**Background**

A university farm-technology group studies loose housing for laying hens. Some hens lay on the litter, and staff walk the house several times a day to pick these eggs up. The group needs an egg collecting robot for poultry houses, for its own trials. It will build one this year.

**Goals**

- Find floor eggs 40 to 47 mm across and collect them unaided.
- Carry ten eggs (0.6 kg) and unload them into a tray with a 100 mm rim.
- Put no more than 25 N on a shell.
- Clear a strip at least 250 mm wide. Driving straight, no wheel may reach ground that has not been swept.
- Collect at 0.2 m/s, travel at 0.6 m/s and run for 2 hours.
- Ride over lumps of litter 50 mm high while collecting.

**Constraints**

- At most 1,150 mm long, 550 mm wide, 600 mm high and 40 kg.
- Turn about in a 1.8 m passage. Climb a 10 degree ramp covered in litter. Keep 50 mm of ground clearance.
- The drives run on 24 V.
- The group's own laser scanner must be fitted: 105 x 102 x 160 mm, 12 V, 10 W, M5 threads in its back. It needs a clear view over 180 degrees ahead.
- A hand stop and a radio stop must cut all drives while the computer keeps running.
- The air carries dust and ammonia. The robot is wiped down, never hosed. Moving drive parts are to be covered against birds and straw.
- Material and bought parts may cost 12,000 euros, without the scanner.
- The group's workshop is a small machine and sheet-metal shop. It cannot weld aluminium, and there is no money for moulds or dies.

The designer's answer:

**What the litter and the passage ask**

I size everything at the 40 kg limit, 392 N. Loose litter may resist rolling with 0.2 of the weight, and a 10 degree ramp adds 0.17. The robot then needs 392 x 0.37 = 145 N of push. For the structure I let the front wheel carry half the weight, 200 N, with up to 120 N along or across at the floor.

**Lifting an egg and leaving the litter**

A scoop brings litter along. A gripper on an arm needs several more axes and a stop at every egg. I choose a turning coil of spring wire that rolls over the egg. Its turns part, let the egg in and close under it, and litter falls back through.

The coil has nine turns at 38 mm pitch in 4.5 mm wire. The gap is 38 - 4.5 = 33.5 mm, less than the smallest egg. Stiffness goes with the fourth power of wire thickness, so the wire size decides both the squeeze and the hold. I estimate 0.5 N/mm between turns and 17 N at most on a shell, both to be tested.

The coil is 342 mm long and runs ahead of all the wheels. The tyres span 312 mm, so on a straight run they follow swept ground, except at the right edge once a turn.

To unload, the coil turns backward and screws its eggs to the right end. A polypropylene flap, bent in by 32 degrees, scoops them out past a cut-away end plate. From the plate's edge to the wire is about 64 mm, enough for a 47 mm egg.

**Letting the coil ride on the litter**

A rigid actuator would press the coil into every lump. I hang two arms, 493 mm from pivot to coil, on two cords that can only pull. With about 1.5 kg each for arms and coil, some 24 N rests on the litter, more than the 17 N it should take to roll over an egg.

The arms swing 15 degrees. The wire comes down to 2 mm above the floor, and the raised coil clears it by 127 mm.

Coil, eggs and arms need about 15 N m. A worm gearmotor of 1.5 N m winds the cords at 11 mm radius. They shorten by 229 mm per radian, so it gives 1.5 x 229 / 11 x 0.75 = 23 N m. The worm holds the load without a brake. Straw could wind itself onto the drum, so a folded cover on the gear guard shuts it in, with a 10 mm slot at each side for a cord and 4.5 mm left open under the winch plate.

A 20 W gearmotor turns the coil through a 3:1 toothed belt, rated 3 N m and limited to 4. Rolling over an egg takes about 17 N x 0.085 m = 1.4 N m. The belt's cover is milled from polypropylene, with a sheet of the same behind the belt. With their screws they weigh 0.07 kg; in aluminium they would put 0.17 kg on the coil, and so on the eggs.

**Turning in 1.8 m**

With the front wheel limited to 45 degrees, the robot turns about a point 382 mm beside its centreline. The coil's pulley then sweeps a circle of 1.9 m, which is too wide. At 90 degrees it turns about the middle of the rear axle and sweeps 1.55 m. So I choose a tricycle with one front wheel steering 90 degrees each way.

I allow 30 mm of scrub arm and grip of 0.7, so turning the wheel at rest takes about 200 x 0.7 x 0.03 = 4.2 N m. The same 20 W gearmotor, with a 4:1 spur pair, gives 0.044 x 51 x 0.7 x 4 = 6.3 N m.

**Three equal wheel units**

Suppose each wheel carries a third of the weight and litter grips at 0.5. Two driven wheels then push about 130 N, short of 145 N. Three push about 195 N, so all three are driven.

Motor, gearhead and encoder are 160 mm long. There are only 86 mm between the robot's middle and each rear wheel well, so motors in line with the axles do not fit. I stand them upright on a 2:1 bevel pair. To stay within 12,000 euros I take brushed motors. One of 150 W with a 43:1 gearhead gives 0.177 x 43 x 2 x 0.68 = 10 N m, or 95 N at the tyre. The ramp asks for 48 N per wheel. At 480 degrees a second the robot travels at 0.88 m/s.

Housings are milled from 80 mm aluminium bar, with the seal and bearing seats bored in one set-up. The C45 axle is 12 mm in the wheel. At its shoulder, 38 mm from the wheel's middle, 200 N up and 120 N sideways at the tread give 7.6 + 12.6 = 20.2 N m and 119 MPa. C45 yields above 300 MPa, but the axle turns under this load and its shoulder is drawn sharp: fatigue there and at the keyway has yet to be worked out.

**One leg for the front wheel**

A two-legged fork would need a second axle support. A single leg takes the same unit as the rear. It is 6 mm steel, folded, 56 mm wide at its narrowest. Side force and offset load give 26 + 7 N m there, about 100 MPa against 235. The price is a gap of only 4 mm to the tyre, where litter may pack. If a trial shows that this brakes the wheel, the leg must stand further out.

The steering shaft runs in two 20 x 42 mm bearings, 68 mm apart, in a turned housing under a 10 mm deck. The deck is weakest beside its window, at about 58 MPa.

**A body without welds**

A welded tube frame is out. Two side plates of 5 mm 6061 are joined by eight identical 20 mm square bars, tapped at the ends, so one drilling jig serves all. Plates are laser-cut. The covers are 1.5 mm 5052, folded and powder-coated. Nothing needs a mould or die.

The scanner sits at the very nose, ahead of the sensor rail, and the camera hoop stands over its back. The camera looks down at 45 degrees, past the coil. A computer without a fan draws in no dust, though the side vents still admit some.

**A stop that leaves the computer running**

One battery would tie computer and drives together, so there are two lithium iron phosphate packs of 10 Ah. Either stop drops a relay, which opens the contactor in the 24 V line only. A start button must be pressed to close it again.

The 12 V side draws 53 W plus two webcams. 120 Wh lasts about 2.2 hours. The 24 V pack allows 120 W on average over 2 hours, while level collecting at 0.25 m/s takes about 20 W at the floor.

**Leads round a steered wheel**

The front motor swings with the fork. Its two leads hang in loops of 235 mm, where full left lock needs 215. The scanner's leads run in clips along the gear guard, out of the motor's way. The coil motor's lead follows the right arm and the cross member under ties.

**Building it and getting back in**

The floor comes first, with two cross bars, the rear wheel units and their wells. The electronics plate and the side frames are next. The nose is built on its deck and hung in by its two top bars. Sensors, packs, covers, collector and lid follow. For service the motor pack drops out below on its own tray, and the rear motors lift out through a slot in the electronics plate.

**Check against the brief**

Five changes asked for in this list, one more turn of wire, the wheel brakes, smaller belt pulleys, a closed gear guard and a spring that relieves the coil, are still to be drawn into the model that follows, and all hold up its release.

- Finding eggs, collecting 40 to 47 mm eggs, holding ten: to be tested.
- Unloading: raised coil clears the 100 mm rim at 127 mm, met; emptying to be tested.
- Shell load: 17 N estimated, to be tested with the belt's cover on. Where the turns don't part, though, the coil's whole weight may rest on one egg: 24 + 6 = 30 N with ten eggs aboard, over the 25 N. A spring that takes at least 5 N and the weight of the extra turn off the coil has to be worked out.
- Strip: 342 mm, or 294 mm while the flap is at the bottom, met.
- Wheels on swept ground: missed at the right. The coil covers them, but the flap may miss an egg at the right edge once a turn: only 171 - 48 = 123 mm from the middle is then swept, and the tyre reaches 156. One more turn of wire at that end gives 123 + 38 = 161 mm and makes the robot about 534 mm wide. The right arm, which is the left one turned over, must then stand 38 mm further out: its shape, the longer rod and cross member and the run of its cord have to be worked out. The turn adds weight to the coil, so the shell load must be tested with it on. To be tested.
- Collecting speed: 170 degrees a second at 85 mm is 0.25 m/s, met. Travel: 0.88 m/s, met.
- Lumps: the coil has room to rise 126 mm; whether it climbs a lump or ploughs into it is to be tested. With the coil right down, the belt's cover hangs 87 - 39 = 48 mm above the floor, so a 50 mm lump just left of the coil may brush it: missed by 2 mm. Smaller pulleys and cover must bring it above 50 mm; that belongs in the same test.
- Run time: 2.2 hours for the electronics by calculation, with the webcams' draw guessed; electronics and drives to be tested.
- Size: about 1,010 x 496 x 540 mm with the belt's cover, met. The extra turn leaves 550 - 534 = 16 mm of width.
- Mass: 35 kg planned, perhaps 37; to be weighed.
- Passage: 1.55 m, met. Clearance: 61 mm under the rear screw heads, met; 48 mm under the belt's cover with the coil right down, missed until its pulleys are smaller.
- Ramp: enough torque; grip to be tested. Standing still on it after a stop: missed. There is no wheel brake, so the robot may roll. Both rear motors need a spring-applied brake that either stop sets, together giving at least twice the ramp's pull, so that they also halt a rolling robot: 2 x 392 x 0.17 x 0.105 / 86 = 0.16 N m at the motor shafts; whether the longer motors fit under the lid, 40 mm above the encoders, has to be worked out. So has the brakes' feed: on the line behind the contactor, a rolling motor could hold them open.
- 24 V drives: met.
- Scanner: held by its M5 threads and fed from the 12 V pack, with about 215 degrees clear, met.
- Stops: both cut all drives and leave the computer on, met.
- Dust and ammonia: to be tested.
- Covers: missed at the steering gears. Their guard is open at its four corners, 20 mm high and 23 to 30 mm wide, and must be closed there. Wheel gears, the coil's belt and the winch drum each have a fixed cover. A straw may still get in at the drum's two cord slots, through the 4.5 mm gap over its cover and at the cover's front corners, where 7 x 8 mm is open under the rail. Whether it winds itself on is to be tested.
- Cost: not costed; the parts must be priced before release. Brushed motors, three equal wheel units, one pattern of cross bar and laser-cut sheet serve it.

design.py (build123d, millimetres) builds the pieces and their assembly, and ends with product, the parts list, where each made piece names the folder of its shop programs. Part 1 of 4:

FILE: design.py
"""A three-wheeled robot that collects floor eggs with a turning wire coil. x forward from the rear axle, y to its left."""
from collections import defaultdict
from contextlib import contextmanager
from functools import cache
from math import acos, atan2, cos, degrees, hypot, pi, radians, sin, sqrt, tan

from build123d import *


UP, DOWN, FORE, AFT, LEFT, RIGHT = (0, 0, 1), (0, 0, -1), (1, 0, 0), (-1, 0, 0), (0, 1, 0), (0, -1, 0)
SIDES = (1, -1)
PITCH = {3: 0.5, 4: 0.7, 5: 0.8, 6: 1.0, 8: 1.25, 10: 1.5}
CLEAR = {3: 3.4, 4: 4.5, 5: 5.5, 6: 6.6, 8: 8.4}
SINK = {3: 6.72, 4: 8.96, 5: 11.2, 6: 13.44}  # ISO 10642 heads
CLINCH_HOLE = 5.4  # self-clinching M4 nuts
GRIP, SLIP = 0.02, 0.04  # interference of a pressed ring or dowel; play of a pilot

# Wheels and axles
TYRE_D, TYRE_W, TRACK, STEER_X = 210, 60, 252, 382
AXLE_Z = TYRE_D / 2

# Skin
HALF_W, SKIN_T = 150, 1.5
SKIRT_Z, WAIST_Z, ROOF_Z = 64, 335, 350
TAIL = [(-152, SKIRT_Z), (-247, 150), (-247, 268), (-198, WAIST_Z)]  # x, z of the rear outline
CHEEK_X, CHEEK_ANGLE, NOSE_X, NOSE_Z = 237, 20, 473, 246
ARCH_R = 113
VENT_L, VENT_W = 40, 7
VENTS = [(x, z + 13 * k) for x, z in ((189, 78), (-151, 98)) for k in range(3)]
LID_X, LID_HALF = (-200, 252), 158
TRACKER_AT, LAMP_AT, SOCKET_AT, AERIAL_AT = (6, 0), (115, 0), (-118, 0), (-118, -52)
TRACKER_HOLES = [(TRACKER_AT[0] + x, TRACKER_AT[1] + y) for x, y in ((25, 16), (-25, -16))]
PANEL_HOLE = 22.5  # IEC 60947-5-1 panel devices
SIDE_BAR_X, SIDE_BAR_W, SIDE_BAR_T = (-247, 289), 30, 4
SIDE_BAR_SCREWS = (-190, -86, 18, 122)  # between the pads
PADS, PAD_SIZE = [(x, s * 6) for x in (-224, 238) for s in SIDES], (44, 11, 1.5)

# Frame
FRAME_T, FRAME_X, BAR = 5, 232, 20
INNER_Y = HALF_W - SKIN_T - FRAME_T
FLOOR_Z, FLOOR_T = 70, 5
SHELF_Z, SHELF_T, SHELF_SLOT = 221, 5, 39
FRONT_BAR_X, WELL_BAR_X, TAIL_BAR_X = FRAME_X - BAR / 2, 128, TAIL[1][0] + SKIN_T + BAR / 2
FLOOR_BARS = [(x, FLOOR_Z + BAR / 2) for x in (FRONT_BAR_X, WELL_BAR_X, -WELL_BAR_X)]
SHELF_BARS = [(x, SHELF_Z - BAR / 2) for x in (FRONT_BAR_X, TAIL_BAR_X)]
ROOF_BARS = [(x, ROOF_Z - BAR / 2) for x in (FRONT_BAR_X, 86, -186)]
BAR_INNER_Y, BAR_OUTER_Y, BAR_FACE_Y = 50, 120, 85  # tapped holes of a cross bar
FRAME_WINDOWS = [(-175, -20, 278, 322), (0, 200, 278, 322), (-222, -128, 145, 192), (136, 206, 120, 192)]
WELL_HALF, WELL_T = 116, 2
WELL_SCREWS = [(x, y) for x in (-80, 80) for y in (-128, 128)]
BULKHEAD_T, GROMMET_HOLE = 2, 32
GROMMETS = [(s * 106, 292) for s in SIDES]
GROMMET_LEADS = {1: {0: 5, 1: 5, 2: 3, 3: 3, 4: 3, 5: 4, 6: 3}, -1: {0: 4, 1: 5, 2: 3, 4: 4, 5: 5}}  # side: the lead's diameter at each seat
PACK_H, PACK_PAD, FOAM_T, PACK_SOCKET_H = 106, 4, 6, 16
MOTOR_PACK, LOGIC_PACK = (175, 238, 66), (-79, 116, 70)  # x of the middle, length, width; pads take up the 4 before and behind each
STRAP_W, STRAP_T, STRAP_FOOT = 30, 2, 13

# Electronics
CONTROLLERS_AT = [(129, s * 55) for s in SIDES]
CONTROLLER_HOLES = [(x, y) for x in (-79, 79) for y in (-47, 47)]
COMPUTER_AT, COMPUTER_HOLES = (-135, -55), [(x, y) for x in (-80, 80) for y in (-45, 45)]
CONTACTOR_AT, FUSE_BLOCK_AT, RECEIVER_AT, PRECHARGE_AT = (-78, 42), (-78, 96), (-165, 114), (0, 116)
EAR_HOLES = [(-28, 0), (28, 0)]
BOARD_AT, BOARD_SIZE, BOARD_T, STANDOFF_H = (-168, 52), (112, 70), 1.6, 10
BOARD_HOLES = [(x, y) for x in (-51, 51) for y in (-30, 30)]
BOARD_PLUGS = {"supply": (32, 27), "computer": (32, -26), "scanner": (46, -8), "button": (-8, 8), "receiver": (-30, 27),
               "contactor": (8, -13), "lamp": (6.5, -27), "start": (-8, -27)}
START_Y, STOP_Y, SWITCH_Y, CHARGE_AT = 20, 60, 112, (97, 244)
SWITCH_W, SWITCH_L = 45, 55

# Wheel unit: z runs along the axle from the middle of the wheel, y is up
BOX_Z, BOX_W, BOX_H, BOX_L, BOX_LID_T, BOX_LID_R = 40, 80, 70, 68, 5, 8
BOX_THREAD, DOWEL_D, DOWEL_DEPTH, SKID_T = 12, 4, 10, 6
SEAL_SEAT_W, SHIM_T, SHOULDER_Z = 5, 0.5, 38
CAVITY_D, SPIGOT_L, SEAL_D, SEAL_W = 64, 11, 26, 4
AXLE_D, AXLE_SEAT_D, AXLE_BEARING_W, HUB_D = 15.01, 32.01, 9, 12  # 6002: k5 on the axle, H7 in housing and cover
MOTOR_Z, PINION_HOLE, PINION_HOLE_L = 23, 34, 17  # the upright motor, from the housing's wheel side
BEVEL_M, BEVEL_TEETH, BEVEL_FACE = 1.5, (20, 40), 10
BOX_FACE_SCREWS = [(x, y) for x in (-32, 32) for y in (-27, 27)]
BOX_FOOT_SCREWS = [(x, z) for x in (-31, 31) for z in (23, 43)]
FLANGE_W, FLANGE_L, FLANGE_T, FLANGE_SCREW_X, FLANGE_DOWEL = 76, 44, 10, 31, 14
FLANGE_R, FLANGE_BORE, FLANGE_RECESS, HEAD_POCKET = 6, 25, 2.5, (8, 4.5)
GEARHEAD_PCD, GEARHEAD_PILOT = 35, 28  # face of a 42 mm planetary gearhead
HUB_Z, BEVEL_Z = (-15, 37), (74, 97)
WHEEL_KEY, BEVEL_KEY = (12, 4, 32, 2.5), (85, 5, 16, 3)  # DIN 6885: middle, width, length, depth in the shaft

# Steering
FORK_T, FORK_R, FORK_Z, FORK_TOP_W, FORK_PCD, FORK_PILOT = 6, 8, 226, 56, 38, 16
DECK_Z, DECK_T, DECK_HALF, DECK_X = 320, 10, 74, (74, 420)
COLUMN_Z, COLUMN_D, COLUMN_PCD, COLUMN_PILOT, COLUMN_L = 240, 52, 64, 48, 86
STEER_D, STEER_SEAT_D, STEER_BEARING_W, STEER_SHIM_T = 20, 42 - GRIP, 12, 1
SPUR_M, GEAR_TEETH, PINION_TEETH, BACKLASH = 1.25, 72, 18, 0.08
SPUR_CENTRES = SPUR_M * (GEAR_TEETH + PINION_TEETH) / 2
GEAR_HUB_L, GEAR_W, PINION_W, PINION_HUB_L, PINION_NOSE = 11, 8, 10, 7, (12, 0.8)
STEER_KEY, GEAR_KEYWAY = (330.5, 6, 16, 3.5), 12.8
GEAR_HUB_D, PINION_HUB_D, SHAFT_THREAD, WASHER_D, WASHER_T = 36, 16, 14, 30, 6
STEADY_X, STEADY_FOOT, STEADY_W, STEADY_Z, STEADY_R = (-38, 13), -22, 26, (12, 19), 4  # the pinion bracket, from the motor's axis on the deck
STEADY_SCREWS = [(-30, s * 7) for s in SIDES]
STEER_RANGE, STOP_R, STOP_SWEEP, STOP_SLOT_W, STOP_PIN_D = 90, 32, 92, 7, 6
MOTOR_TIE_Z = 272
STEER_MOTOR_ANGLE, STEER_POT_ANGLE, MOTOR_RECESS, MOTOR_RECESS_D = 90, 45, 5, 33
SMALL_PCD, SMALL_PILOT, SMALL_SHOULDER, SMALL_SHAFT_L = 26, 16, 6, 24  # face and 8 mm shaft of a 32 mm planetary gearhead
SMALL_KEY_W, SMALL_KEY_L, SMALL_KEY_DEPTH, SMALL_KEY_TOP, SMALL_KEYWAY = 2, 10, 1.2, 4.8, 5  # DIN 6885; the last two from the axis
STEER_POT, LIFT_POT, POT_EARS = (28, 17, 26), (22, 13, 20), 19  # diameter, length, pilot
GUARD_X, GUARD_T, GUARD_Z, GUARD_SCREWS = (255, 436), 2, 352, (340, 400)
DRIVER_AT, DRIVER_HOLES = (281, 8), [(0, -46), (0, 46)]

# Sensor head
BRACKET_T, BRACKET_HALF, BRACKET_Z, BRACKET_REACH = 4, 57, (246, 356), 38
SCANNER_X, SCANNER_Z = 531, 246
SCANNER_HOLES = [(y, z) for y in (-34, 34) for z in (256, 305)]
BLOCK_X, BLOCK_HALF, BLOCK_SCREWS = 438, 50, [(s * 20, 345) for s in SIDES]
RAIL, RAIL_WALL, RAIL_X, RAIL_Z, RAIL_HALF = 30, 3, 448, 375, 156
RAIL_BOLT_Y, ROLLER_Y, ROLLER_DROP = 35, 129, 2
GUIDES = [(-2, s * 72) for s in SIDES]  # upright rollers that turn the cords along the rail
RAIL_TOP_WINDOW, RAIL_CORD_WINDOW, RAIL_CORD_SLOT = (136, 28, 12), (139, 20, 16), (43, 54, 16)  # y of the middle, length, width
RAIL_WINDOW_R, RIVET_NUT_D = 4, 7
RAIL_GROOVE = (6, 3, 1)  # height over the middle, width, depth
WINCH_AT, WINCH_PLATE_T, WINCH_PCD, WINCH_SCREW_Y = (398, -26), 4, 50.8, (-54, 2)
DRUM_D, DRUM_BORE, CORD_D, ROLLER_BORE = 20, 10.02, 2, 6.3
DRUM_COVER_HALF, DRUM_COVER_TOP, DRUM_COVER_SLOTS = 20, 385.5, (418.4, 410)  # the slots: x where the left and the right cord leave
DRUM_COVER_SCREWS = [(410, WINCH_AT[1] + s * (DRUM_COVER_HALF + 8)) for s in SIDES]
HOOP_BOLT, HOOP_LEAN, HOOP_W, HOOP_T, HOOP_R, HOOP_FOOT, HOOP_H = (496, 333), 4, 30, 3, 4.5, -13, 119
HOOP_HALF = BRACKET_HALF + HOOP_T
HOOP_SCREWS = (0, 14)
BOOM_X, BOOM_Y, BOOM_W, BOOM_H, BOOM_WALL = (-46, 134), 25.5, 15, 30, 2
BOOM_SCREWS, BOOM_BOLTS, BOOM_TIE = (-8, 8), (116, 100, 84), (20, 9)  # the tie: along the boom, and the height of the lead there
BOOM_TOP_HOLES, BOOM_SIDE_HOLES = {-32: 8, -20: 5.5}, {BOOM_BOLTS[1]: 10, BOOM_BOLTS[2]: 6.6, -18: 4.5}  # place: diameter
CAMERA_PITCH, CAMERA_SEAT, CAMERA_HOLES, CAMERA_BRACKET_T = 45, 19, (3, 24), 3
C_MOUNT = 25.4  # 1 inch, 32 threads an inch
WEBCAM_Y = (101, -105)
TAB_T, TAB_W, TAB_L, TAB_SCREW = 2, 20, 30, 20
SCANNER_LEAD_D, CLIP_T, CLIP_W, CLIP_REACH, CLIP_HOLE = 5, 0.5, 10, 8.5, 5.3  # P-clips of the scanner's leads, which reach from screw to lead

# Collector: x along the arms from their pivot; "splay" sizes run along the slanted part of the left arm
PIVOT_X, PIVOT_Z, ARM_TILT, LIFT_RANGE = 176, 252, 7.5, (-3, 12)
PIVOT_D, BUSH_D, BUSH_L, BUSH_FLANGE, POT_BRACKET_H, POT_FEET = 12, 14, 6, 1, 28, 37
BARREL_D, BARREL_L, BARREL_FLANGE_D, BARREL_FLANGE_T, BARREL_SCREWS_PCD = 20, 12.5, 44, 3.5, 32  # the pivot housing
POT_COUPLING_Z, POT_COUPLING_SCREWS = -17.5, (-5.2, 5.2)
ARM_L, ARM_W, ARM_T, ARM_R, ARM_Y, ARM_END = 493, 30, 5, 6.5, 157.1, 16
SPLAY_X, SPLAY_ANGLE, REAR_L, FRONT_L = 25, 7, 350, (208, 443)
LAP_BOLTS, CROSS_L, CROSS_T = (222, 302, 332), (290, 356), 3
SPIN_MOTOR_AT, MOTOR_PLATE_T, MOTOR_PLATE_W, BELT_TAKE_UP = (365, 46), 8, 42, 2
BELT_PITCH, PULLEY_TEETH, BELT_Y, BELT_W, COIL_PULLEY_W = 3, (24, 72), 234, 15, 22
BELT_COVER_R, BELT_COVER_T, BELT_COVER_Z = (37.5, 17.5), 2, 10  # inside radii round the coil's and the motor's pulley; z from the motor plate's back
BELT_POSTS, BELT_POST_L, BELT_BACK_HOLE, BELT_BACK_END = [(50, 0), (100, 0)], 27, 38, 112  # the posts stand inside the belt
END_BLOCK_T, END_BLOCK_BORE, END_BLOCK_SCREWS = 12, 14, [(10, 10), (-10, -10)]
ROD_D, ROD_SEAT_D, ROD_BEARING_W, FLAT_DEPTH, FLAT_L = 6, 19 - GRIP, 6, 0.5, 8
DRIVE_ROD_D, ROD_PLAY = 8, 0.02  # the rods slide into bearings, hubs and collars
ROD_ENDS, COUPLING_Y, COUPLING_SCREWS, ROD_KEY_L = (-234, 256), 103, (-6, 6), (14, 20)
COIL_R, WIRE_D, COIL_PITCH, COIL_TURNS, RING_ARC = 83, 4.5, 38, 9, 310
COIL_START, COIL_POSE = 210, 47.5  # the start puts the second turn just behind the flap's tip
END_PLATE_D, END_PLATE_W, END_PLATE_T, LINER_D, LINER_T = 172, 90, 1.5, 158, 1.5
HUB_PILOT, HUB_L, HUB_FLANGE_D, HUB_SCREW_R, HUB_SET_Z, LINER_SCREWS = 14, 13, 32, 12.5, -9.5, [(-45, -8), (45, -8)]
OPENING_Y, OPENING_R = 17, 42  # the eggs leave over this edge of the unloading plate
FLAP_HINGE, FLAP_ANGLE, FLAP_L, FLAP_ROOT, FLAP_SCREW, FLAP_EYE = 42, 32, 90, (21, 61), (51, 35), (-24, 66)
COLLAR_NOSE, COLLAR_L = 6.5, 8
SPOOL_NECK, SPOOL_L, KNOT_Z = 10, 13, 100
TIE_Y, ARM_TIES, ARM_LEAD_Z = (-150, -70, 10), (186, 262), -11  # on the cross member; along the right arm, and the height of the lead there


def polar(r, angle, at=(0, 0)):
    return at[0] + r * cos(radians(angle)), at[1] + r * sin(radians(angle))


def ring_of(pcd, count, start, at=(0, 0)):
    return [polar(pcd / 2, start + 360 * k / count, at) for k in range(count)]


def level(spots, z, at=(0, 0)):
    return [(at[0] + x, at[1] + y, z) for x, y in spots]


def splay(along, out=0):
    """x, y of a place on the slanted part of the left arm, out from the rear length's inner face."""
    return polar(out, SPLAY_ANGLE + 90, polar(along, SPLAY_ANGLE, (SPLAY_X, ARM_Y)))


def cheek(back, inward=0):
    """x, y of a place on the left cheek, back from its front edge."""
    return polar(CHEEK_L - back, -CHEEK_ANGLE, polar(inward, -CHEEK_ANGLE - 90, (CHEEK_X, HALF_W)))


CHEEK_L = (NOSE_X - CHEEK_X) / cos(radians(CHEEK_ANGLE))
CHEEK_OUT, SPLAY_OUT = (*polar(1, 90 - CHEEK_ANGLE), 0), (*polar(1, 90 + SPLAY_ANGLE), 0)
SLOPE_AT = [(a + b) / 2 for a, b in zip(TAIL[2], TAIL[3])]
SLOPE_OUT = tuple(Vector(TAIL[2][1] - TAIL[3][1], 0, TAIL[3][0] - TAIL[2][0]).normalized())
COVER_SEAT = AXLE_BEARING_W + SHIM_T
SKID_SCREWS = [(0, z - BOX_FOOT_SCREWS[3][1]) for _, z in BOX_FOOT_SCREWS[2:]]
WELL_Y = TRACK / 2 - BOX_Z
DECK_TOP, RAIL_TOP = DECK_Z + DECK_T, RAIL_Z + RAIL / 2
BLOCK_H = RAIL_Z - RAIL / 2 - DECK_TOP
CLIP_FOOT, CLIP_R = 2 * CLIP_T, SCANNER_LEAD_D / 2 + CLIP_T
STEER_MOTOR_AT, STEER_POT_AT = (polar(SPUR_CENTRES, a, (STEER_X, 0)) for a in (STEER_MOTOR_ANGLE, STEER_POT_ANGLE))
POT_SCREWS = ring_of(2 * POT_EARS, 2, STEER_POT_ANGLE + 90, STEER_POT_AT)
WINCH_SCREWS = ring_of(WINCH_PCD, 3, 180, WINCH_AT)
GEAR_Z = DECK_Z + STEER_SHIM_T + GEAR_HUB_L
PINION_Z = DECK_Z + MOTOR_RECESS + SMALL_SHOULDER
BARREL_SCREWS = ring_of(BARREL_SCREWS_PCD, 4, 45)
TIP_Y = splay(FRONT_L[1], ARM_T)[1]
SPIN_MOTOR_Y = TIP_Y + ARM_T + MOTOR_RECESS
BELT_CENTRES, BELT_ANGLE = hypot(ARM_L - SPIN_MOTOR_AT[0], SPIN_MOTOR_AT[1]), degrees(atan2(-SPIN_MOTOR_AT[1], SPIN_MOTOR_AT[0] - ARM_L))
MOTOR_PLATE_SCREWS = [polar(hypot(x, y), degrees(atan2(y, x)) - BELT_ANGLE) for x, y in END_BLOCK_SCREWS]
SPIN_MOTOR_SCREWS = ring_of(SMALL_PCD, 4, 45, (BELT_CENTRES, 0))
BELT_LID_Z = MOTOR_PLATE_T + LINER_T + BELT_POST_L
PLATE_Y = COIL_PITCH * COIL_TURNS / 2 + WIRE_D / 2
BUTTON_R = COIL_R - WIRE_D / 2 - 4.6
COLLAR_Y = TIP_Y - ROD_BEARING_W - COLLAR_NOSE - COLLAR_L / 2
CENTRE_FLATS = (-COLLAR_Y, -PLATE_Y - HUB_SET_Z, COUPLING_Y + COUPLING_SCREWS[0])
DRIVE_FLATS = (COUPLING_Y + COUPLING_SCREWS[1], COLLAR_Y)
DRIVE_KEYS = [(y, SMALL_KEY_W, length, SMALL_KEY_DEPTH)
              for y, length in zip((PLATE_Y + (END_PLATE_T - HUB_L) / 2, BELT_Y - 1 + COIL_PULLEY_W / 2), ROD_KEY_L)]
FLOOR_UNIT_SCREWS = [(x, s * (WELL_Y - z)) for x, z in BOX_FOOT_SCREWS for s in SIDES]
FLOOR_END, FLOOR_HALF = WELL_BAR_X + BAR / 2, WELL_Y + WELL_T
FLOOR_BAR_SCREWS = [(x, s * y) for x, y in ((WELL_BAR_X, BAR_INNER_Y), (-WELL_BAR_X, BAR_INNER_Y), (-WELL_BAR_X, BAR_OUTER_Y)) for s in SIDES]
TRAY_SCREWS = [(x, s * y) for x, y in ((WELL_BAR_X, BAR_OUTER_Y), (FRONT_BAR_X, BAR_INNER_Y), (FRONT_BAR_X, BAR_OUTER_Y)) for s in SIDES]
SHELF_SCREWS = [(x, s * BAR_OUTER_Y) for x, _ in SHELF_BARS for s in SIDES]
LID_SCREWS = [(x, s * BAR_OUTER_Y) for x, _ in ROOF_BARS[::2] for s in SIDES]
DECK_SCREWS = [(x, s * BAR_INNER_Y) for x, _ in ROOF_BARS[:2] for s in SIDES]
BULKHEAD_SCREWS = [(s * BAR_FACE_Y, z) for _, z in (FLOOR_BARS[0], SHELF_BARS[0]) for s in SIDES]
SHELF_UNITS = [*((at, CONTROLLER_HOLES) for at in CONTROLLERS_AT), (COMPUTER_AT, COMPUTER_HOLES),
               *((at, EAR_HOLES) for at in (CONTACTOR_AT, FUSE_BLOCK_AT, RECEIVER_AT, PRECHARGE_AT))]


def strap_screws(pack):
    return [(pack[0], s * (pack[1] / 2 + STRAP_T + STRAP_FOOT)) for s in SIDES]


# ---------------------------------------------------------------- features

CUT = Mode.SUBTRACT
HANGING, STANDING = (Align.CENTER, Align.CENTER, Align.MAX), (Align.CENTER, Align.CENTER, Align.MIN)


def facing(point, out):
    return Plane(point, z_dir=out).location


def block(x, y, z, r=0, about=Axis.Z, mode=Mode.ADD):
    """A block between the bounds x, y and z, its edges along one axis rounded."""
    with BuildPart() as b:
        with Locations((x[0], y[0], z[0])):
            Box(x[1] - x[0], y[1] - y[0], z[1] - z[0], align=Align.MIN)
        if r:
            fillet(b.edges().filter_by(about), r)
    add(b.part, mode=mode)


def boss(points, out, d, length, mode=Mode.ADD):
    with Locations(*[facing(p, out) for p in points]):
        Cylinder(d / 2, length, align=STANDING, mode=mode)


def turned(*profile, mode=Mode.ADD):
    """Revolves (radius, z) points about z."""
    with BuildSketch(Plane.XZ) as s:
        Polygon(*profile, align=None)
    revolve(s.sketch, Axis.Z, mode=mode)


def sleeve(profile, bore):
    turned((bore / 2, profile[0][1]), *profile, (bore / 2, profile[-1][1]))


def holes(points, out, d, depth, sink=0):
    """Holes into a face that looks toward out, countersunk to sink."""
    with Locations(*[facing(p, out) for p in points]):
        Cylinder(d / 2, depth, align=HANGING, mode=CUT)
        if sink:
            Cone(d / 2 - 0.1, sink / 2, (sink - d) / 2 + 0.1, align=HANGING, mode=CUT)


def drilled(points, out, d, depth):
    """Blind holes that end in the drill's point."""
    holes(points, out, d, depth)
    with Locations(*[facing(Vector(p) - Vector(out) * depth, out) for p in points]):
        Cone(0, d / 2, 0.3 * d, align=HANGING, mode=CUT)


def tapped(points, out, size, depth):
    """Blind threads, drilled three pitches deeper."""
    drilled(points, out, size - PITCH[size], depth + 3 * PITCH[size])
    holes(points, out, size, depth)


def bent(path, t, r):
    """The section of a folded sheet. path runs along one face; the metal lies to its left."""
    near = [Vector(*p) for p in path]
    ways = [(b - a).normalized() for a, b in zip(near, near[1:])]
    normals = [Vector(-w.Y, w.X) for w in ways]
    far = [p + (m + n) * (t / (1 + m.dot(n))) for p, m, n in zip(near, normals[:1] + normals, normals + normals[-1:])]
    with BuildSketch() as s:
        Polygon(*near, *reversed(far), align=None)
        for k in range(1, len(near) - 1):
            inner, outer = (far[k], near[k]) if ways[k - 1].cross(ways[k]).Z > 0 else (near[k], far[k])
            fillet(s.vertices().sort_by_distance(inner)[0], r)
            fillet(s.vertices().sort_by_distance(outer)[0], r + t)
    return s.sketch


def key_seat(key, shaft_d, out):
    return Plane(Vector(out) * (shaft_d / 2 - key[3]) + (0, 0, key[0]), x_dir=UP, z_dir=out)


def keyway(key, shaft_d, out=LEFT):
    _, width, length, depth = key
    with BuildSketch(key_seat(key, shaft_d, out)) as s:
        SlotOverall(length, width)
    extrude(s.sketch, depth, mode=CUT)


def small_keyway(span):
    """Through an 8 mm bore, toward +x."""
    block((0, SMALL_KEYWAY), (-SMALL_KEY_W / 2, SMALL_KEY_W / 2), span, mode=CUT)


def slots(spots, z, width, travel, depth):
    """Cut down from z, and longer than wide by travel along x."""
    with BuildSketch(Plane.XY.offset(z)) as s:
        with Locations(*spots):
            SlotCenterToCenter(travel, width)
    extrude(s.sketch, -depth, mode=CUT)


def flank(module, teeth, r):
    """Half the angle that an involute tooth of 20 degrees takes at radius r."""
    base = module * teeth / 2 * cos(radians(20))
    involute = lambda a: tan(a) - a
    return (pi / 2 - BACKLASH / module) / teeth + involute(radians(20)) - involute(acos(min(base / r, 1)))


def spur_outline(teeth):
    """Involute teeth, one of them on +x."""
    pitch_r = SPUR_M * teeth / 2
    root, tip = pitch_r - 1.25 * SPUR_M, pitch_r + SPUR_M
    start = max(pitch_r * cos(radians(20)), root + 0.2)
    with BuildSketch() as s:
        with BuildLine():
            for k in range(teeth):
                spot = lambda r, side, n=k: polar(r, 360 * n / teeth + side * degrees(flank(SPUR_M, teeth, r)))
                for side in SIDES:
                    Line(spot(root, side), spot(start, side))
                    ThreePointArc(spot(start, side), spot((start + tip) / 2, side), spot(tip, side))
                RadiusArc(spot(tip, -1), spot(tip, 1), -tip)
                RadiusArc(spot(root, 1), spot(root, -1, k + 1), -root)
        make_face()
    return s.sketch


# ---------------------------------------------------------------- skin

@cache
def make_left_cover():
    with BuildPart() as p:
        extrude(Plane.XY.offset(SKIRT_Z) * bent([cheek(0), (CHEEK_X, HALF_W), (TAIL[1][0], HALF_W)], SKIN_T, 2), WAIST_Z - SKIRT_Z, dir=UP)
        with BuildSketch(Plane.XZ):
            Polygon(*TAIL, (-300, WAIST_Z), (-300, SKIRT_Z), align=None)
            add(arch())
            with Locations(*VENTS):
                SlotOverall(VENT_L, VENT_W)
        extrude(amount=-HALF_W, mode=CUT)
        with BuildSketch(Plane((*cheek(0), 0), x_dir=(*polar(1, 180 - CHEEK_ANGLE), 0), z_dir=CHEEK_OUT)):
            Polygon((0, SKIRT_Z), (CHEEK_L - 3, SKIRT_Z), (0, NOSE_Z), align=None)
        extrude(amount=-SKIN_T, mode=CUT)
        holes([(x, HALF_W, PIVOT_Z) for x in SIDE_BAR_SCREWS], LEFT, CLEAR[4], SKIN_T)
        holes([(PIVOT_X, HALF_W, PIVOT_Z)], LEFT, BARREL_D + 1, SKIN_T)
        holes([(*cheek(TAB_SCREW), SCANNER_HOLES[0][1])], CHEEK_OUT, CLEAR[4], SKIN_T)
    return p.part


@cache
def make_right_cover():
    with BuildPart() as p:
        add(make_left_cover())
        mirror(about=Plane.XZ, mode=Mode.REPLACE)
    return p.part


def arch():
    with BuildSketch() as s:
        with Locations((0, AXLE_Z)):
            Circle(ARCH_R)
            Rectangle(2 * ARCH_R, AXLE_Z, align=(Align.CENTER, Align.MAX))
    return s.sketch


@cache
def make_lid():
    with BuildPart() as p:
        block(LID_X, (-LID_HALF, LID_HALF), (0, SKIN_T), 4)
        holes(level(LID_SCREWS, SKIN_T), UP, CLEAR[5], SKIN_T)
        holes(level(TRACKER_HOLES, SKIN_T), UP, CLEAR[3], SKIN_T)
        holes(level([LAMP_AT, SOCKET_AT, AERIAL_AT], SKIN_T), UP, PANEL_HOLE, SKIN_T)
    return p.part


@cache
def make_rear_panel():
    sill = FLOOR_Z - FLOOR_T - SKIN_T
    path = [(TAIL[3][0], ROOF_Z - 0.5), *TAIL[:0:-1], (TAIL[0][0], sill), (-WELL_BAR_X + BAR / 2, sill)]
    with BuildPart() as p:
        extrude(Plane.XZ * bent(path, SKIN_T, 2), INNER_Y - 0.5, both=True)
        holes([(x, y, sill) for x, y in FLOOR_BAR_SCREWS if x < 0], DOWN, CLEAR[5] + 0.5, SKIN_T)
        holes([(TAIL[1][0], s * BAR_FACE_Y, SHELF_BARS[1][1]) for s in SIDES], AFT, CLEAR[5] + 0.5, SKIN_T)
        holes([(TAIL[1][0], *CHARGE_AT)], AFT, PANEL_HOLE, SKIN_T)
        holes([(SLOPE_AT[0], y, SLOPE_AT[1]) for y in (START_Y, STOP_Y, SWITCH_Y)], SLOPE_OUT, PANEL_HOLE, SKIN_T)
    return p.part


@cache
def make_side_bar():
    with BuildPart() as p:
        block(SIDE_BAR_X, (-SIDE_BAR_W / 2, SIDE_BAR_W / 2), (0, SIDE_BAR_T))
        holes([(x, 0, SIDE_BAR_T) for x in SIDE_BAR_SCREWS], UP, CLEAR[4], SIDE_BAR_T, SINK[4])
        holes([(PIVOT_X, 0, SIDE_BAR_T)], UP, BARREL_D + 1, SIDE_BAR_T)
        holes([(SIDE_BAR_X[1] - 14, 0, SIDE_BAR_T)], UP, CLEAR[5], SIDE_BAR_T)
    return p.part


@cache
def make_bar_pad():
    with BuildPart() as p:
        with BuildSketch():
            RectangleRounded(*PAD_SIZE[:2], 2)
        extrude(amount=PAD_SIZE[2])
    return p.part


# ---------------------------------------------------------------- frame

def side_frame(pot_holes):
    """Lies as the left one, its inner face on y = 0."""
    sill = FLOOR_Z - FLOOR_T
    with BuildPart() as p:
        with BuildSketch(Plane.XZ) as s:
            Polygon((FRAME_X, sill), (FRAME_X, ROOF_Z), (TAIL[3][0], ROOF_Z), *TAIL[:0:-1], (TAIL[0][0], sill), align=None)
            add(arch(), mode=CUT)
            fillet(s.vertices().filter_by(lambda v: abs(v.Y - AXLE_Z) > 1), 2.5)
            with Locations(*VENTS):
                SlotOverall(VENT_L, VENT_W, mode=CUT)
            for x0, x1, z0, z1 in FRAME_WINDOWS:
                with Locations(((x0 + x1) / 2, (z0 + z1) / 2)):
                    RectangleRounded(x1 - x0, z1 - z0, 10, mode=CUT)
        extrude(amount=-FRAME_T)
        holes([(x, FRAME_T, z) for x, z in FLOOR_BARS + SHELF_BARS + ROOF_BARS], LEFT, CLEAR[5], FRAME_T, SINK[5])
        holes([(x, FRAME_T, PIVOT_Z) for x in (*SIDE_BAR_SCREWS, *pot_holes)], LEFT, 4, FRAME_T)
        holes([(PIVOT_X + x, FRAME_T, PIVOT_Z + z) for x, z in BARREL_SCREWS], LEFT, 4, FRAME_T)
        holes([(PIVOT_X, FRAME_T, PIVOT_Z)], LEFT, BARREL_D, FRAME_T)
    return p.part


@cache
def make_left_frame():
    return side_frame([PIVOT_X + s * POT_FEET for s in SIDES])


@cache
def make_right_frame():
    with BuildPart() as p:
        add(side_frame([]))
        mirror(about=Plane.XZ, mode=Mode.REPLACE)
    return p.part


@cache
def make_cross_bar():
    half = BAR / 2
    with BuildPart() as p:
        Box(BAR, 2 * INNER_Y, BAR)
        for s in SIDES:
            tapped([(0, s * INNER_Y, 0)], (0, s, 0), 5, 13)
            holes([(0, s * y, half) for y in (BAR_INNER_Y, BAR_OUTER_Y)], UP, 5, BAR)
            holes([(half, s * BAR_FACE_Y, 0)], FORE, 5, BAR)
    return p.part


@cache
def make_floor():
    half, well = INNER_Y - 0.5, WELL_HALF - WELL_T
    edge = [(-WELL_BAR_X - BAR / 2 - 4, half), (-well, half), (-well, FLOOR_HALF), (FLOOR_END, FLOOR_HALF)]
    with BuildPart() as p:
        with BuildSketch() as s:
            Polygon(*[(x, -y) for x, y in edge], *reversed(edge), align=None)
            fillet(s.vertices(), 3)
        extrude(amount=FLOOR_T)
        holes(level(FLOOR_UNIT_SCREWS + FLOOR_BAR_SCREWS, FLOOR_T), UP, CLEAR[5], FLOOR_T)
        holes(level(strap_screws(LOGIC_PACK), FLOOR_T), UP, CLEAR[4] + 0.5, FLOOR_T)
    return p.part


@cache
def make_pack_tray():
    """The front of the floor: it drops out with the motor pack on it."""
    half, well = INNER_Y - 0.5, WELL_HALF - WELL_T
    edge = [(FLOOR_END + 0.5, FLOOR_HALF + 0.5), (well, FLOOR_HALF + 0.5), (well, half), (FRAME_X - 0.5, half)]
    with BuildPart() as p:
        with BuildSketch() as s:
            Polygon(*[(x, -y) for x, y in edge], *reversed(edge), align=None)
            fillet(s.vertices(), 3)
        extrude(amount=FLOOR_T)
        holes(level(TRAY_SCREWS, FLOOR_T), UP, CLEAR[5], FLOOR_T)
        holes(level(strap_screws(MOTOR_PACK), FLOOR_T), UP, CLEAR[4] + 0.5, FLOOR_T)
    return p.part


@cache
def make_wheel_well():
    """In the axes of a wheel unit: a wall on the housing, with a roof and two ends folded outward."""
    r, rim = 2, TRACK / 2 - INNER_Y + 0.5
    foot, roof = FLOOR_Z - AXLE_Z, SHELF_Z - AXLE_Z
    corner = WELL_T + r + 1.5
    with BuildPart() as p:
        ends = bent([(WELL_HALF, rim), (WELL_HALF, BOX_Z), (-WELL_HALF, BOX_Z), (-WELL_HALF, rim)], WELL_T, r)
        extrude(Plane((0, foot, 0), x_dir=FORE, z_dir=RIGHT) * ends, roof - corner - foot, dir=LEFT)
        top = bent([(roof, rim), (roof, BOX_Z), (0, BOX_Z)], WELL_T, r)
        extrude(Plane.YZ * top, WELL_HALF - corner, both=True)
        holes([(0, 0, BOX_Z)], UP, 30, WELL_T)
        holes(level(BOX_FACE_SCREWS, BOX_Z), UP, CLEAR[5], WELL_T)
        holes([(x, roof, TRACK / 2 - y) for x, y in WELL_SCREWS if y > 0], LEFT, CLINCH_HOLE, WELL_T)
    return p.part


@cache
def make_bulkhead():
    with BuildPart() as p:
        with BuildSketch(Plane.YZ) as s:
            with Locations((0, FLOOR_Z - FLOOR_T)):
                Rectangle(2 * (INNER_Y + FRAME_T - 1), DECK_TOP - FLOOR_Z + FLOOR_T, align=(Align.CENTER, Align.MIN))
            with Locations((0, DECK_Z - 1)):
                Rectangle(2 * DECK_HALF + 2, BAR, align=(Align.CENTER, Align.MIN), mode=CUT)
            fillet(s.vertices(), 2)
        extrude(amount=BULKHEAD_T)
        holes([(BULKHEAD_T, y, z) for y, z in BULKHEAD_SCREWS], FORE, CLEAR[5], BULKHEAD_T)
        holes([(BULKHEAD_T, y, z) for y, z in GROMMETS], FORE, GROMMET_HOLE, BULKHEAD_T)
    return p.part


@cache
def make_electronics_plate():
    with BuildPart() as p:
        block((TAIL_BAR_X - BAR / 2 + 1, FRAME_X - 1), (1 - INNER_Y, INNER_Y - 1), (0, SHELF_T), 4)
        block((-SHELF_SLOT, SHELF_SLOT), (-WELL_Y - 2, WELL_Y + 2), (0, SHELF_T), 4, mode=CUT)  # the rear motors lift out here, on their flanges
        holes(level(SHELF_SCREWS, SHELF_T), UP, CLEAR[5], SHELF_T)
        holes(level(WELL_SCREWS, SHELF_T), UP, CLEAR[4], SHELF_T)
        for at, spots in SHELF_UNITS:
            holes(level(spots, SHELF_T, at), UP, 4, SHELF_T)
        holes(level(BOARD_HOLES, SHELF_T, BOARD_AT), UP, 4.2, SHELF_T)  # self-clinching M3 standoffs
    return p.part


def pack_strap(length):
    half, top, toe = length / 2 + 0.5, PACK_H + PACK_PAD, length / 2 + STRAP_T + STRAP_FOOT + 8
    with BuildPart() as p:
        extrude(Plane.YZ * bent([(-toe, 0), (-half, 0), (-half, top), (half, top), (half, 0), (toe, 0)], STRAP_T, 2), STRAP_W / 2, both=True)
        fillet(p.edges().filter_by(Axis.Z).filter_by(lambda e: abs(e.center().Y) > toe - 0.1), 4)
        holes(level(strap_screws((0, length)), STRAP_T), UP, CLINCH_HOLE, STRAP_T)
    return p.part


@cache
def make_motor_pack_strap():
    return pack_strap(MOTOR_PACK[1])


@cache
def make_logic_pack_strap():
    return pack_strap(LOGIC_PACK[1])


@cache
def make_pack_pad():
    """Foam at its free thickness; it is squeezed by a third."""
    with BuildPart() as p:
        block((-STRAP_W / 2, STRAP_W / 2), (-45, 45), (-FOAM_T, 0), 2)
    return p.part


@cache
def make_power_board():
    with BuildPart() as p:
        with BuildSketch():
            Rectangle(*BOARD_SIZE)
            with Locations(*BOARD_HOLES):
                Circle(1.6, mode=CUT)
        extrude(amount=BOARD_T)
    return p.part


# ---------------------------------------------------------------- wheel unit

@cache
def make_wheel_housing():
    seat, top = SEAL_SEAT_W + AXLE_BEARING_W, BOX_H / 2
    with BuildPart() as p:
        Box(BOX_W, BOX_H, BOX_L, align=STANDING)
        turned((0, 0), (SEAL_D / 2 + 0.5, 0), (SEAL_D / 2, 0.5), (SEAL_D / 2, SEAL_SEAT_W), (AXLE_SEAT_D / 2, SEAL_SEAT_W),
               (AXLE_SEAT_D / 2, seat - 0.5), (AXLE_SEAT_D / 2 + 0.5, seat), (CAVITY_D / 2, seat),
               (CAVITY_D / 2, BOX_L - 0.5), (CAVITY_D / 2 + 0.5, BOX_L), (0, BOX_L), mode=CUT)  # seal, 6002 seat, gear room
        holes([(0, top, MOTOR_Z)], LEFT, PINION_HOLE, PINION_HOLE_L)
        tapped(level(BOX_FACE_SCREWS, 0), DOWN, 5, BOX_THREAD)
        tapped(level(BOX_FACE_SCREWS, BOX_L), UP, 5, BOX_THREAD)
        tapped([(s * FLANGE_SCREW_X, top, MOTOR_Z) for s in SIDES], LEFT, 5, BOX_THREAD)
        drilled([(s * FLANGE_SCREW_X, top, MOTOR_Z + FLANGE_DOWEL) for s in SIDES], LEFT, DOWEL_D - GRIP, DOWEL_DEPTH)
        tapped([(x, -top, z) for x, z in BOX_FOOT_SCREWS], RIGHT, 5, BOX_THREAD)
    return p.part


@cache
def make_housing_cover():
    spigot, seat = (CAVITY_D - SLIP) / 2, AXLE_SEAT_D / 2
    with BuildPart() as p:
        block((-BOX_W / 2, BOX_W / 2), (-BOX_H / 2, BOX_H / 2), (0, BOX_LID_T), BOX_LID_R)
        turned((0, 0), (spigot, 0), (spigot, 0.5 - SPIGOT_L), (spigot - 0.5, -SPIGOT_L), (0, -SPIGOT_L))
        turned((0, -SPIGOT_L), (seat + 0.5, -SPIGOT_L), (seat, 0.5 - SPIGOT_L), (seat, COVER_SEAT - SPIGOT_L),
               (SEAL_D / 2, COVER_SEAT - SPIGOT_L), (SEAL_D / 2, 0), (0, 0), mode=CUT)  # 6002 seat
        holes(level(BOX_FACE_SCREWS, BOX_LID_T), UP, CLEAR[5], BOX_LID_T, SINK[5])
    return p.part


@cache
def make_motor_flange():
    with BuildPart() as p:
        block((-FLANGE_W / 2, FLANGE_W / 2), (-FLANGE_L / 2, FLANGE_L / 2), (0, FLANGE_T), FLANGE_R)
        holes([(0, 0, FLANGE_T)], UP, FLANGE_BORE, FLANGE_T)
        holes([(0, 0, FLANGE_T)], UP, GEARHEAD_PILOT + SLIP, FLANGE_RECESS, GEARHEAD_PILOT + 0.8)
        holes(level(ring_of(GEARHEAD_PCD, 4, 45), 0), DOWN, CLEAR[4], FLANGE_T)
        holes(level(ring_of(GEARHEAD_PCD, 4, 45), 0), DOWN, *HEAD_POCKET)
        holes([(s * FLANGE_SCREW_X, 0, FLANGE_T) for s in SIDES], UP, CLEAR[5], FLANGE_T)
        holes([(s * FLANGE_SCREW_X, -FLANGE_DOWEL, FLANGE_T) for s in SIDES], UP, DOWEL_D + SLIP, FLANGE_T)
    return p.part


AXLE_PROFILE = [(4, -30), (5, -29), (5, -17), (3.8, -17), (3.8, -14), (5.5, -14), (HUB_D / 2 - 0.01, -13.5), (HUB_D / 2 - 0.01, SHOULDER_Z),
                (7.1, SHOULDER_Z), (AXLE_D / 2, SHOULDER_Z + 1), (AXLE_D / 2, 54), (9.5, 54), (9.5, BEVEL_Z[0]), (AXLE_D / 2, BEVEL_Z[0]),
                (AXLE_D / 2, 106), (7, 106.5)]  # M10, relief, wheel seat, seal and bearing, collar, gear and bearing


@cache
def make_axle():
    with BuildPart() as p:
        turned((0, AXLE_PROFILE[0][1]), *AXLE_PROFILE, (0, AXLE_PROFILE[-1][1]))
        keyway(WHEEL_KEY, HUB_D)
        keyway(BEVEL_KEY, AXLE_D)
    return p.part


@cache
def make_skid():
    with BuildPart() as p:
        block((-18, 9), (-27, 22), (0, SKID_T), 4)
        holes(level(SKID_SCREWS, SKID_T), UP, CLEAR[5], SKID_T)
    return p.part


# ---------------------------------------------------------------- steering

@cache
def make_fork():
    """About the steering axis, at its heights in the robot; the leg is on the right."""
    foot, box_top, half = AXLE_Z - BOX_H / 2, AXLE_Z + BOX_H / 2, FORK_TOP_W / 2
    with BuildPart() as p:
        extrude(Plane.YZ * bent([(half, FORK_Z), (-BOX_Z, FORK_Z), (-BOX_Z, foot)], FORK_T, FORK_R), BOX_W / 2, both=True)
        with BuildSketch(Plane.XZ):
            for s in SIDES:
                Polygon((s * BOX_W / 2, box_top), (s * half, FORK_Z - 30), (s * half, FORK_Z), (s * BOX_W / 2, FORK_Z), align=None)
        extrude(amount=BOX_Z, both=True, mode=CUT)
        with BuildSketch():
            Rectangle(BOX_W, BOX_Z, align=(Align.CENTER, Align.MIN))
            Circle(half, mode=CUT)
        extrude(amount=FORK_Z, mode=CUT)
        holes([(0, FORK_T - BOX_Z, AXLE_Z)], LEFT, 30, FORK_T)
        holes([(x, FORK_T - BOX_Z, AXLE_Z + y) for x, y in BOX_FACE_SCREWS], LEFT, CLEAR[5], FORK_T, SINK[5])
        holes([(0, 0, FORK_Z)], UP, FORK_PILOT + 0.1, FORK_T)
        holes(level(ring_of(FORK_PCD, 4, 45), FORK_Z), UP, CLEAR[6], FORK_T)
    return p.part


SHAFT_TOP = GEAR_Z + GEAR_W - 0.5
STEER_SHAFT_PROFILE = [(FORK_PILOT / 2 - 0.5, FORK_Z - 4), (FORK_PILOT / 2, FORK_Z - 3.5), (FORK_PILOT / 2, FORK_Z), (24.5, FORK_Z), (25, FORK_Z + 0.5),
                       (25, FORK_Z + 9.5), (24.5, FORK_Z + 10), (13, FORK_Z + 10), (13, COLUMN_Z), (STEER_D / 2 - 0.01, COLUMN_Z),
                       (STEER_D / 2 - 0.01, SHAFT_TOP - 0.5), (STEER_D / 2 - 0.5, SHAFT_TOP)]


@cache
def make_steering_shaft():
    with BuildPart() as p:
        turned((0, STEER_SHAFT_PROFILE[0][1]), *STEER_SHAFT_PROFILE, (0, SHAFT_TOP))
        tapped([(0, 0, SHAFT_TOP)], UP, 6, SHAFT_THREAD)
        holes(level(ring_of(FORK_PCD, 4, 45), FORK_Z), DOWN, 6, 10)
        keyway(STEER_KEY, STEER_D)
    return p.part


COLUMN_SEAT = DECK_Z - COLUMN_Z
COLUMN_OUTSIDE = [(COLUMN_D / 2 - 0.5, 0), (COLUMN_D / 2, 0.5), (COLUMN_D / 2, COLUMN_SEAT - 10), (37.5, COLUMN_SEAT - 10), (38, COLUMN_SEAT - 9.5),
                  (38, COLUMN_SEAT), (COLUMN_PILOT / 2 - 0.02, COLUMN_SEAT), (COLUMN_PILOT / 2 - 0.02, COLUMN_L - 0.5), (COLUMN_PILOT / 2 - 0.5, COLUMN_L)]
COLUMN_INSIDE = [(STEER_SEAT_D / 2 + 0.5, 0), (STEER_SEAT_D / 2, 0.5), (STEER_SEAT_D / 2, STEER_BEARING_W), (18, STEER_BEARING_W),
                 (18, COLUMN_SEAT - STEER_BEARING_W), (STEER_SEAT_D / 2, COLUMN_SEAT - STEER_BEARING_W), (STEER_SEAT_D / 2, COLUMN_SEAT),
                 (STEER_SEAT_D / 2 + 0.5, COLUMN_SEAT + 1), (STEER_SEAT_D / 2 + 0.5, COLUMN_L)]  # two 6004 seats, N7, and room for the gear's hub


@cache
def make_steering_housing():
    with BuildPart() as p:
        turned(*COLUMN_OUTSIDE, *reversed(COLUMN_INSIDE))
        holes(level(ring_of(COLUMN_PCD, 4, 45), COLUMN_SEAT), UP, 5, 10)
    return p.part


SPACER_L, SPACER_BORE = COLUMN_SEAT - 2 * STEER_BEARING_W, STEER_D + 0.3
SPACER_PROFILE = [(13, 0), (13, 25), (17.6, 25), (17.6, SPACER_L - 25), (13, SPACER_L - 25), (13, SPACER_L)]


@cache
def make_steering_spacer():  # takes the end screw's pull past the balls; its collar centres it for the shaft
    with BuildPart() as p:
        sleeve(SPACER_PROFILE, SPACER_BORE)
    return p.part


@cache
def make_steering_gear():
    with BuildPart() as p:
        extrude(spur_outline(GEAR_TEETH), GEAR_W, dir=UP)
        boss([(0, 0, 0)], DOWN, GEAR_HUB_D, GEAR_HUB_L)
        holes([(0, 0, -GEAR_HUB_L)], DOWN, STEER_D + 0.02, GEAR_W + GEAR_HUB_L, STEER_D + 0.62)
        block((0, GEAR_KEYWAY), (-STEER_KEY[1] / 2, STEER_KEY[1] / 2), (-GEAR_HUB_L, GEAR_W), mode=CUT)
        with BuildSketch():
            SlotArc(CenterArc((0, 0), STOP_R, 180 - STOP_SWEEP, 2 * STOP_SWEEP, mode=Mode.PRIVATE), STOP_SLOT_W)  # hard stops
        extrude(amount=GEAR_W, mode=CUT)
    return p.part


@cache
def make_steering_pinion():  # keyed, and shut in between the motor shaft's shoulder and the bracket's bearing
    top = PINION_W + PINION_NOSE[1]
    with BuildPart() as p:
        extrude(spur_outline(PINION_TEETH), PINION_W, dir=UP)
        boss([(0, 0, PINION_W)], UP, *PINION_NOSE)
        holes([(0, 0, 0)], DOWN, DRIVE_BORE, top, DRIVE_BORE + 0.6)
        small_keyway((0, top))
    return p.part


@cache
def make_pinion_bracket():  # its bearing steadies the end of the steering motor's shaft
    half, (under, top) = STEADY_W / 2, STEADY_Z
    with BuildPart() as p:
        block(STEADY_X, (-half, half), (0, top), STEADY_R)
        block((STEADY_FOOT, STEADY_X[1]), (-half, half), (0, under), mode=CUT)
        holes([(0, 0, under)], DOWN, ROD_SEAT_D, ROD_BEARING_W, ROD_SEAT_D + 0.6)  # seat of a 698, N7
        holes([(0, 0, top)], UP, END_BLOCK_BORE, top - under)
        tapped(level(STEADY_SCREWS, 0), DOWN, 4, BOX_THREAD)
    return p.part


@cache
def make_pot_pinion():
    with BuildPart() as p:
        extrude(spur_outline(PINION_TEETH), PINION_W, dir=UP)
        boss([(0, 0, PINION_W)], UP, PINION_HUB_D, PINION_HUB_L)
        holes([(0, 0, 0)], DOWN, ROD_D + 0.02, PINION_W + PINION_HUB_L)
        holes([(PINION_HUB_D / 2, 0, PINION_W + PINION_HUB_L / 2)], FORE, 4, PINION_HUB_D / 2)
    return p.part


@cache
def make_end_washer():
    with BuildPart() as p:
        Cylinder(WASHER_D / 2, WASHER_T, align=STANDING)
        chamfer(p.faces().sort_by(Axis.Z)[-1].edges(), 0.5)
        holes([(0, 0, WASHER_T)], UP, CLEAR[6], WASHER_T, SINK[6])
    return p.part


@cache
def make_deck():
    with BuildPart() as p:
        with BuildSketch() as s:
            edge = [(DECK_X[0], DECK_HALF), (DECK_X[1], DECK_HALF), (NOSE_X - 1, BLOCK_HALF)]
            Polygon(*[(x, -y) for x, y in edge], *reversed(edge), align=None)
            fillet(s.vertices(), 5)
            with Locations(((ROOF_BARS[0][0] + ROOF_BARS[1][0]) / 2, 0)):
                RectangleRounded(114, 80, 6, mode=CUT)
        extrude(amount=DECK_T)
        holes([(STEER_X, 0, DECK_T)], UP, COLUMN_PILOT, DECK_T)
        holes(level(ring_of(COLUMN_PCD, 4, 45, (STEER_X, 0)), DECK_T), UP, CLEAR[5], DECK_T, SINK[5])
        holes([(STEER_X - STOP_R, 0, DECK_T)], UP, STOP_PIN_D - GRIP, DECK_T)
        holes([(*STEER_MOTOR_AT, 0)], DOWN, MOTOR_RECESS_D, MOTOR_RECESS)
        holes([(*STEER_MOTOR_AT, 0)], DOWN, SMALL_PILOT + SLIP, DECK_T)
        holes(level(ring_of(SMALL_PCD, 4, 45, STEER_MOTOR_AT), DECK_T), UP, CLEAR[3], DECK_T, SINK[3])
        holes(level(STEADY_SCREWS, 0, STEER_MOTOR_AT), DOWN, CLEAR[4], DECK_T)
        holes([(*STEER_POT_AT, 0)], DOWN, STEER_POT[2] + SLIP, DECK_T)
        holes(level(POT_SCREWS, 0), DOWN, 4, DECK_T)
        holes(level(DECK_SCREWS, 0), DOWN, CLEAR[5], DECK_T)
        holes([(RAIL_X, s * RAIL_BOLT_Y, 0) for s in SIDES], DOWN, 6, DECK_T)
        for s in SIDES:
            tapped([(x, s * DECK_HALF, DECK_T / 2) for x in GUARD_SCREWS], (0, s, 0), 4, 8)
    return p.part


@cache
def make_gear_guard():
    half, skirt = DECK_HALF + GUARD_T, DECK_Z
    with BuildPart() as p:
        extrude(Plane.YZ.offset(GUARD_X[0]) * bent([(half, skirt), (half, GUARD_Z), (-half, GUARD_Z), (-half, skirt)], GUARD_T, 2), DECK_X[1] - GUARD_X[0], dir=FORE)
        chamfer(p.edges().filter_by(Axis.Y).group_by(Axis.Z)[0].group_by(Axis.X)[-1], DECK_T)  # the scanner's leads turn in here
        block((DECK_X[1] - 10, GUARD_X[1]), (-62, 62), (GUARD_Z - GUARD_T, GUARD_Z), 4)
        for s in SIDES:
            holes([(x, s * half, DECK_Z + DECK_T / 2) for x in GUARD_SCREWS], (0, s, 0), CLEAR[4], GUARD_T)
        holes(level(DRIVER_HOLES, GUARD_Z, DRIVER_AT), UP, CLINCH_HOLE, GUARD_T)
        holes(level(DRUM_COVER_SCREWS, GUARD_Z), UP, CLINCH_HOLE, GUARD_T)
    return p.part

# ---------------------------------------------------------------- sensor head

@cache
def make_scanner_bracket():
    front = NOSE_X + BRACKET_REACH
    with BuildPart() as p:
        section = bent([(front, BRACKET_HALF), (NOSE_X, BRACKET_HALF), (NOSE_X, -BRACKET_HALF), (front, -BRACKET_HALF)], BRACKET_T, 5)
        extrude(Plane.XY.offset(BRACKET_Z[0]) * section, BRACKET_Z[1] - BRACKET_Z[0], dir=UP)
        fillet(p.edges().filter_by(Axis.Y).group_by(Axis.X)[-1], 4)
        holes([(NOSE_X, y, z) for y, z in SCANNER_HOLES], AFT, CLEAR[5], BRACKET_T)
        holes([(NOSE_X + BRACKET_T, y, z) for y, z in BLOCK_SCREWS], FORE, CLEAR[4], BRACKET_T, SINK[4])
        for s in SIDES:
            holes([(x, s * BRACKET_HALF, z) for x, z in (polar(h, 90 + HOOP_LEAN, HOOP_BOLT) for h in HOOP_SCREWS)], (0, s, 0), 4, BRACKET_T)
    return p.part


@cache
def make_head_block():
    with BuildPart() as p:
        block((BLOCK_X, NOSE_X), (-BLOCK_HALF, BLOCK_HALF), (0, BLOCK_H))
        holes([(RAIL_X, s * RAIL_BOLT_Y, BLOCK_H) for s in SIDES], UP, CLEAR[6], BLOCK_H)
        tapped([(NOSE_X, y, z - DECK_TOP) for y, z in BLOCK_SCREWS], FORE, 4, 13)
    return p.part


@cache
def make_cheek_tab():
    corner = (NOSE_X, cheek(0, SKIN_T)[1] - SKIN_T * sin(radians(CHEEK_ANGLE)) * tan(radians(CHEEK_ANGLE)))
    with BuildPart() as p:
        extrude(bent([(NOSE_X, SCANNER_HOLES[2][0] - 9), corner, cheek(TAB_L, SKIN_T)], TAB_T, 2), TAB_W / 2, both=True)
        holes([(NOSE_X, SCANNER_HOLES[2][0], 0)], FORE, CLEAR[5], TAB_T)
        holes([(*cheek(TAB_SCREW, SKIN_T), 0)], CHEEK_OUT, CLINCH_HOLE, TAB_T)
    return p.part


@cache
def make_sensor_rail():
    half, inner = RAIL / 2, RAIL / 2 - RAIL_WALL
    with BuildPart() as p:
        Box(RAIL, 2 * RAIL_HALF, RAIL)
        Box(2 * inner, 2 * RAIL_HALF, 2 * inner, mode=CUT)
        block((half - RAIL_GROOVE[2], half), (-RAIL_HALF, RAIL_HALF), (RAIL_GROOVE[0] - RAIL_GROOVE[1] / 2, RAIL_GROOVE[0] + RAIL_GROOVE[1] / 2), mode=CUT)
        for s in SIDES:
            for (y, length, width), out in ((RAIL_TOP_WINDOW, UP), (RAIL_CORD_WINDOW, DOWN), (RAIL_CORD_SLOT, AFT)):
                with BuildSketch(Plane(Vector(out) * half + (0, s * y, 0), x_dir=LEFT, z_dir=out)):
                    RectangleRounded(length, width, RAIL_WINDOW_R)
                extrude(amount=-RAIL_WALL, mode=CUT)
            holes([(half, s * ROLLER_Y, -ROLLER_DROP)], FORE, CLEAR[4], RAIL)
            holes([(0, s * RAIL_BOLT_Y, half)], UP, 12, RAIL_WALL)
            holes([(0, s * RAIL_BOLT_Y, -half)], DOWN, CLEAR[6], RAIL_WALL)
        holes(level(GUIDES, half), UP, CLEAR[4], RAIL)
        holes([(0, y, half) for y in WINCH_SCREW_Y], UP, RIVET_NUT_D, RAIL_WALL)
    return p.part


ROLLER_PROFILE = [(9, -11.5), (9, -5), (5, -1), (5, 1), (9, 5), (9, 11.5)]  # steep flanks lead a slack cord back in


@cache
def make_cord_roller():
    with BuildPart() as p:
        sleeve(ROLLER_PROFILE, ROLLER_BORE)
    return p.part


@cache
def make_winch_plate():
    with BuildPart() as p:
        with BuildSketch() as s:
            front, y0, y1 = RAIL_X + RAIL / 2, WINCH_SCREW_Y[0] - 8, WINCH_SCREW_Y[1] + 8
            Polygon((front, y0), (front, y1), (WINCH_AT[0], y1), (WINCH_AT[0], y0), align=None)
            with Locations(WINCH_AT):
                Circle((y1 - y0) / 2)
            fillet(s.vertices().group_by(Axis.X)[-1], 4)
        extrude(amount=WINCH_PLATE_T)
        holes([(*WINCH_AT, 0)], DOWN, 22, WINCH_PLATE_T)
        holes(level(WINCH_SCREWS, 0), DOWN, CLEAR[6], WINCH_PLATE_T)
        holes([(RAIL_X, y, 0) for y in WINCH_SCREW_Y], DOWN, CLEAR[5], WINCH_PLATE_T)
    return p.part


DRUM_PROFILE = [(10.5, 0), (11, 0.5), (11, 11), (17, 11), (17, 13), (DRUM_D / 2, 13), (DRUM_D / 2, 27), (17, 27), (17, 29)]
DRUM_SET_Z, DRUM_CORD_R = 5.5, 13


@cache
def make_winch_drum():
    with BuildPart() as p:
        sleeve(DRUM_PROFILE, DRUM_BORE)
        holes([(11, 0, DRUM_SET_Z)], FORE, 5, 11)
        holes([(0, DRUM_CORD_R, DRUM_PROFILE[-1][1])], UP, 2.5, 2)  # a cord is knotted behind each flange
        holes([(0, -DRUM_CORD_R, DRUM_PROFILE[3][1])], DOWN, 2.5, 2)
    return p.part
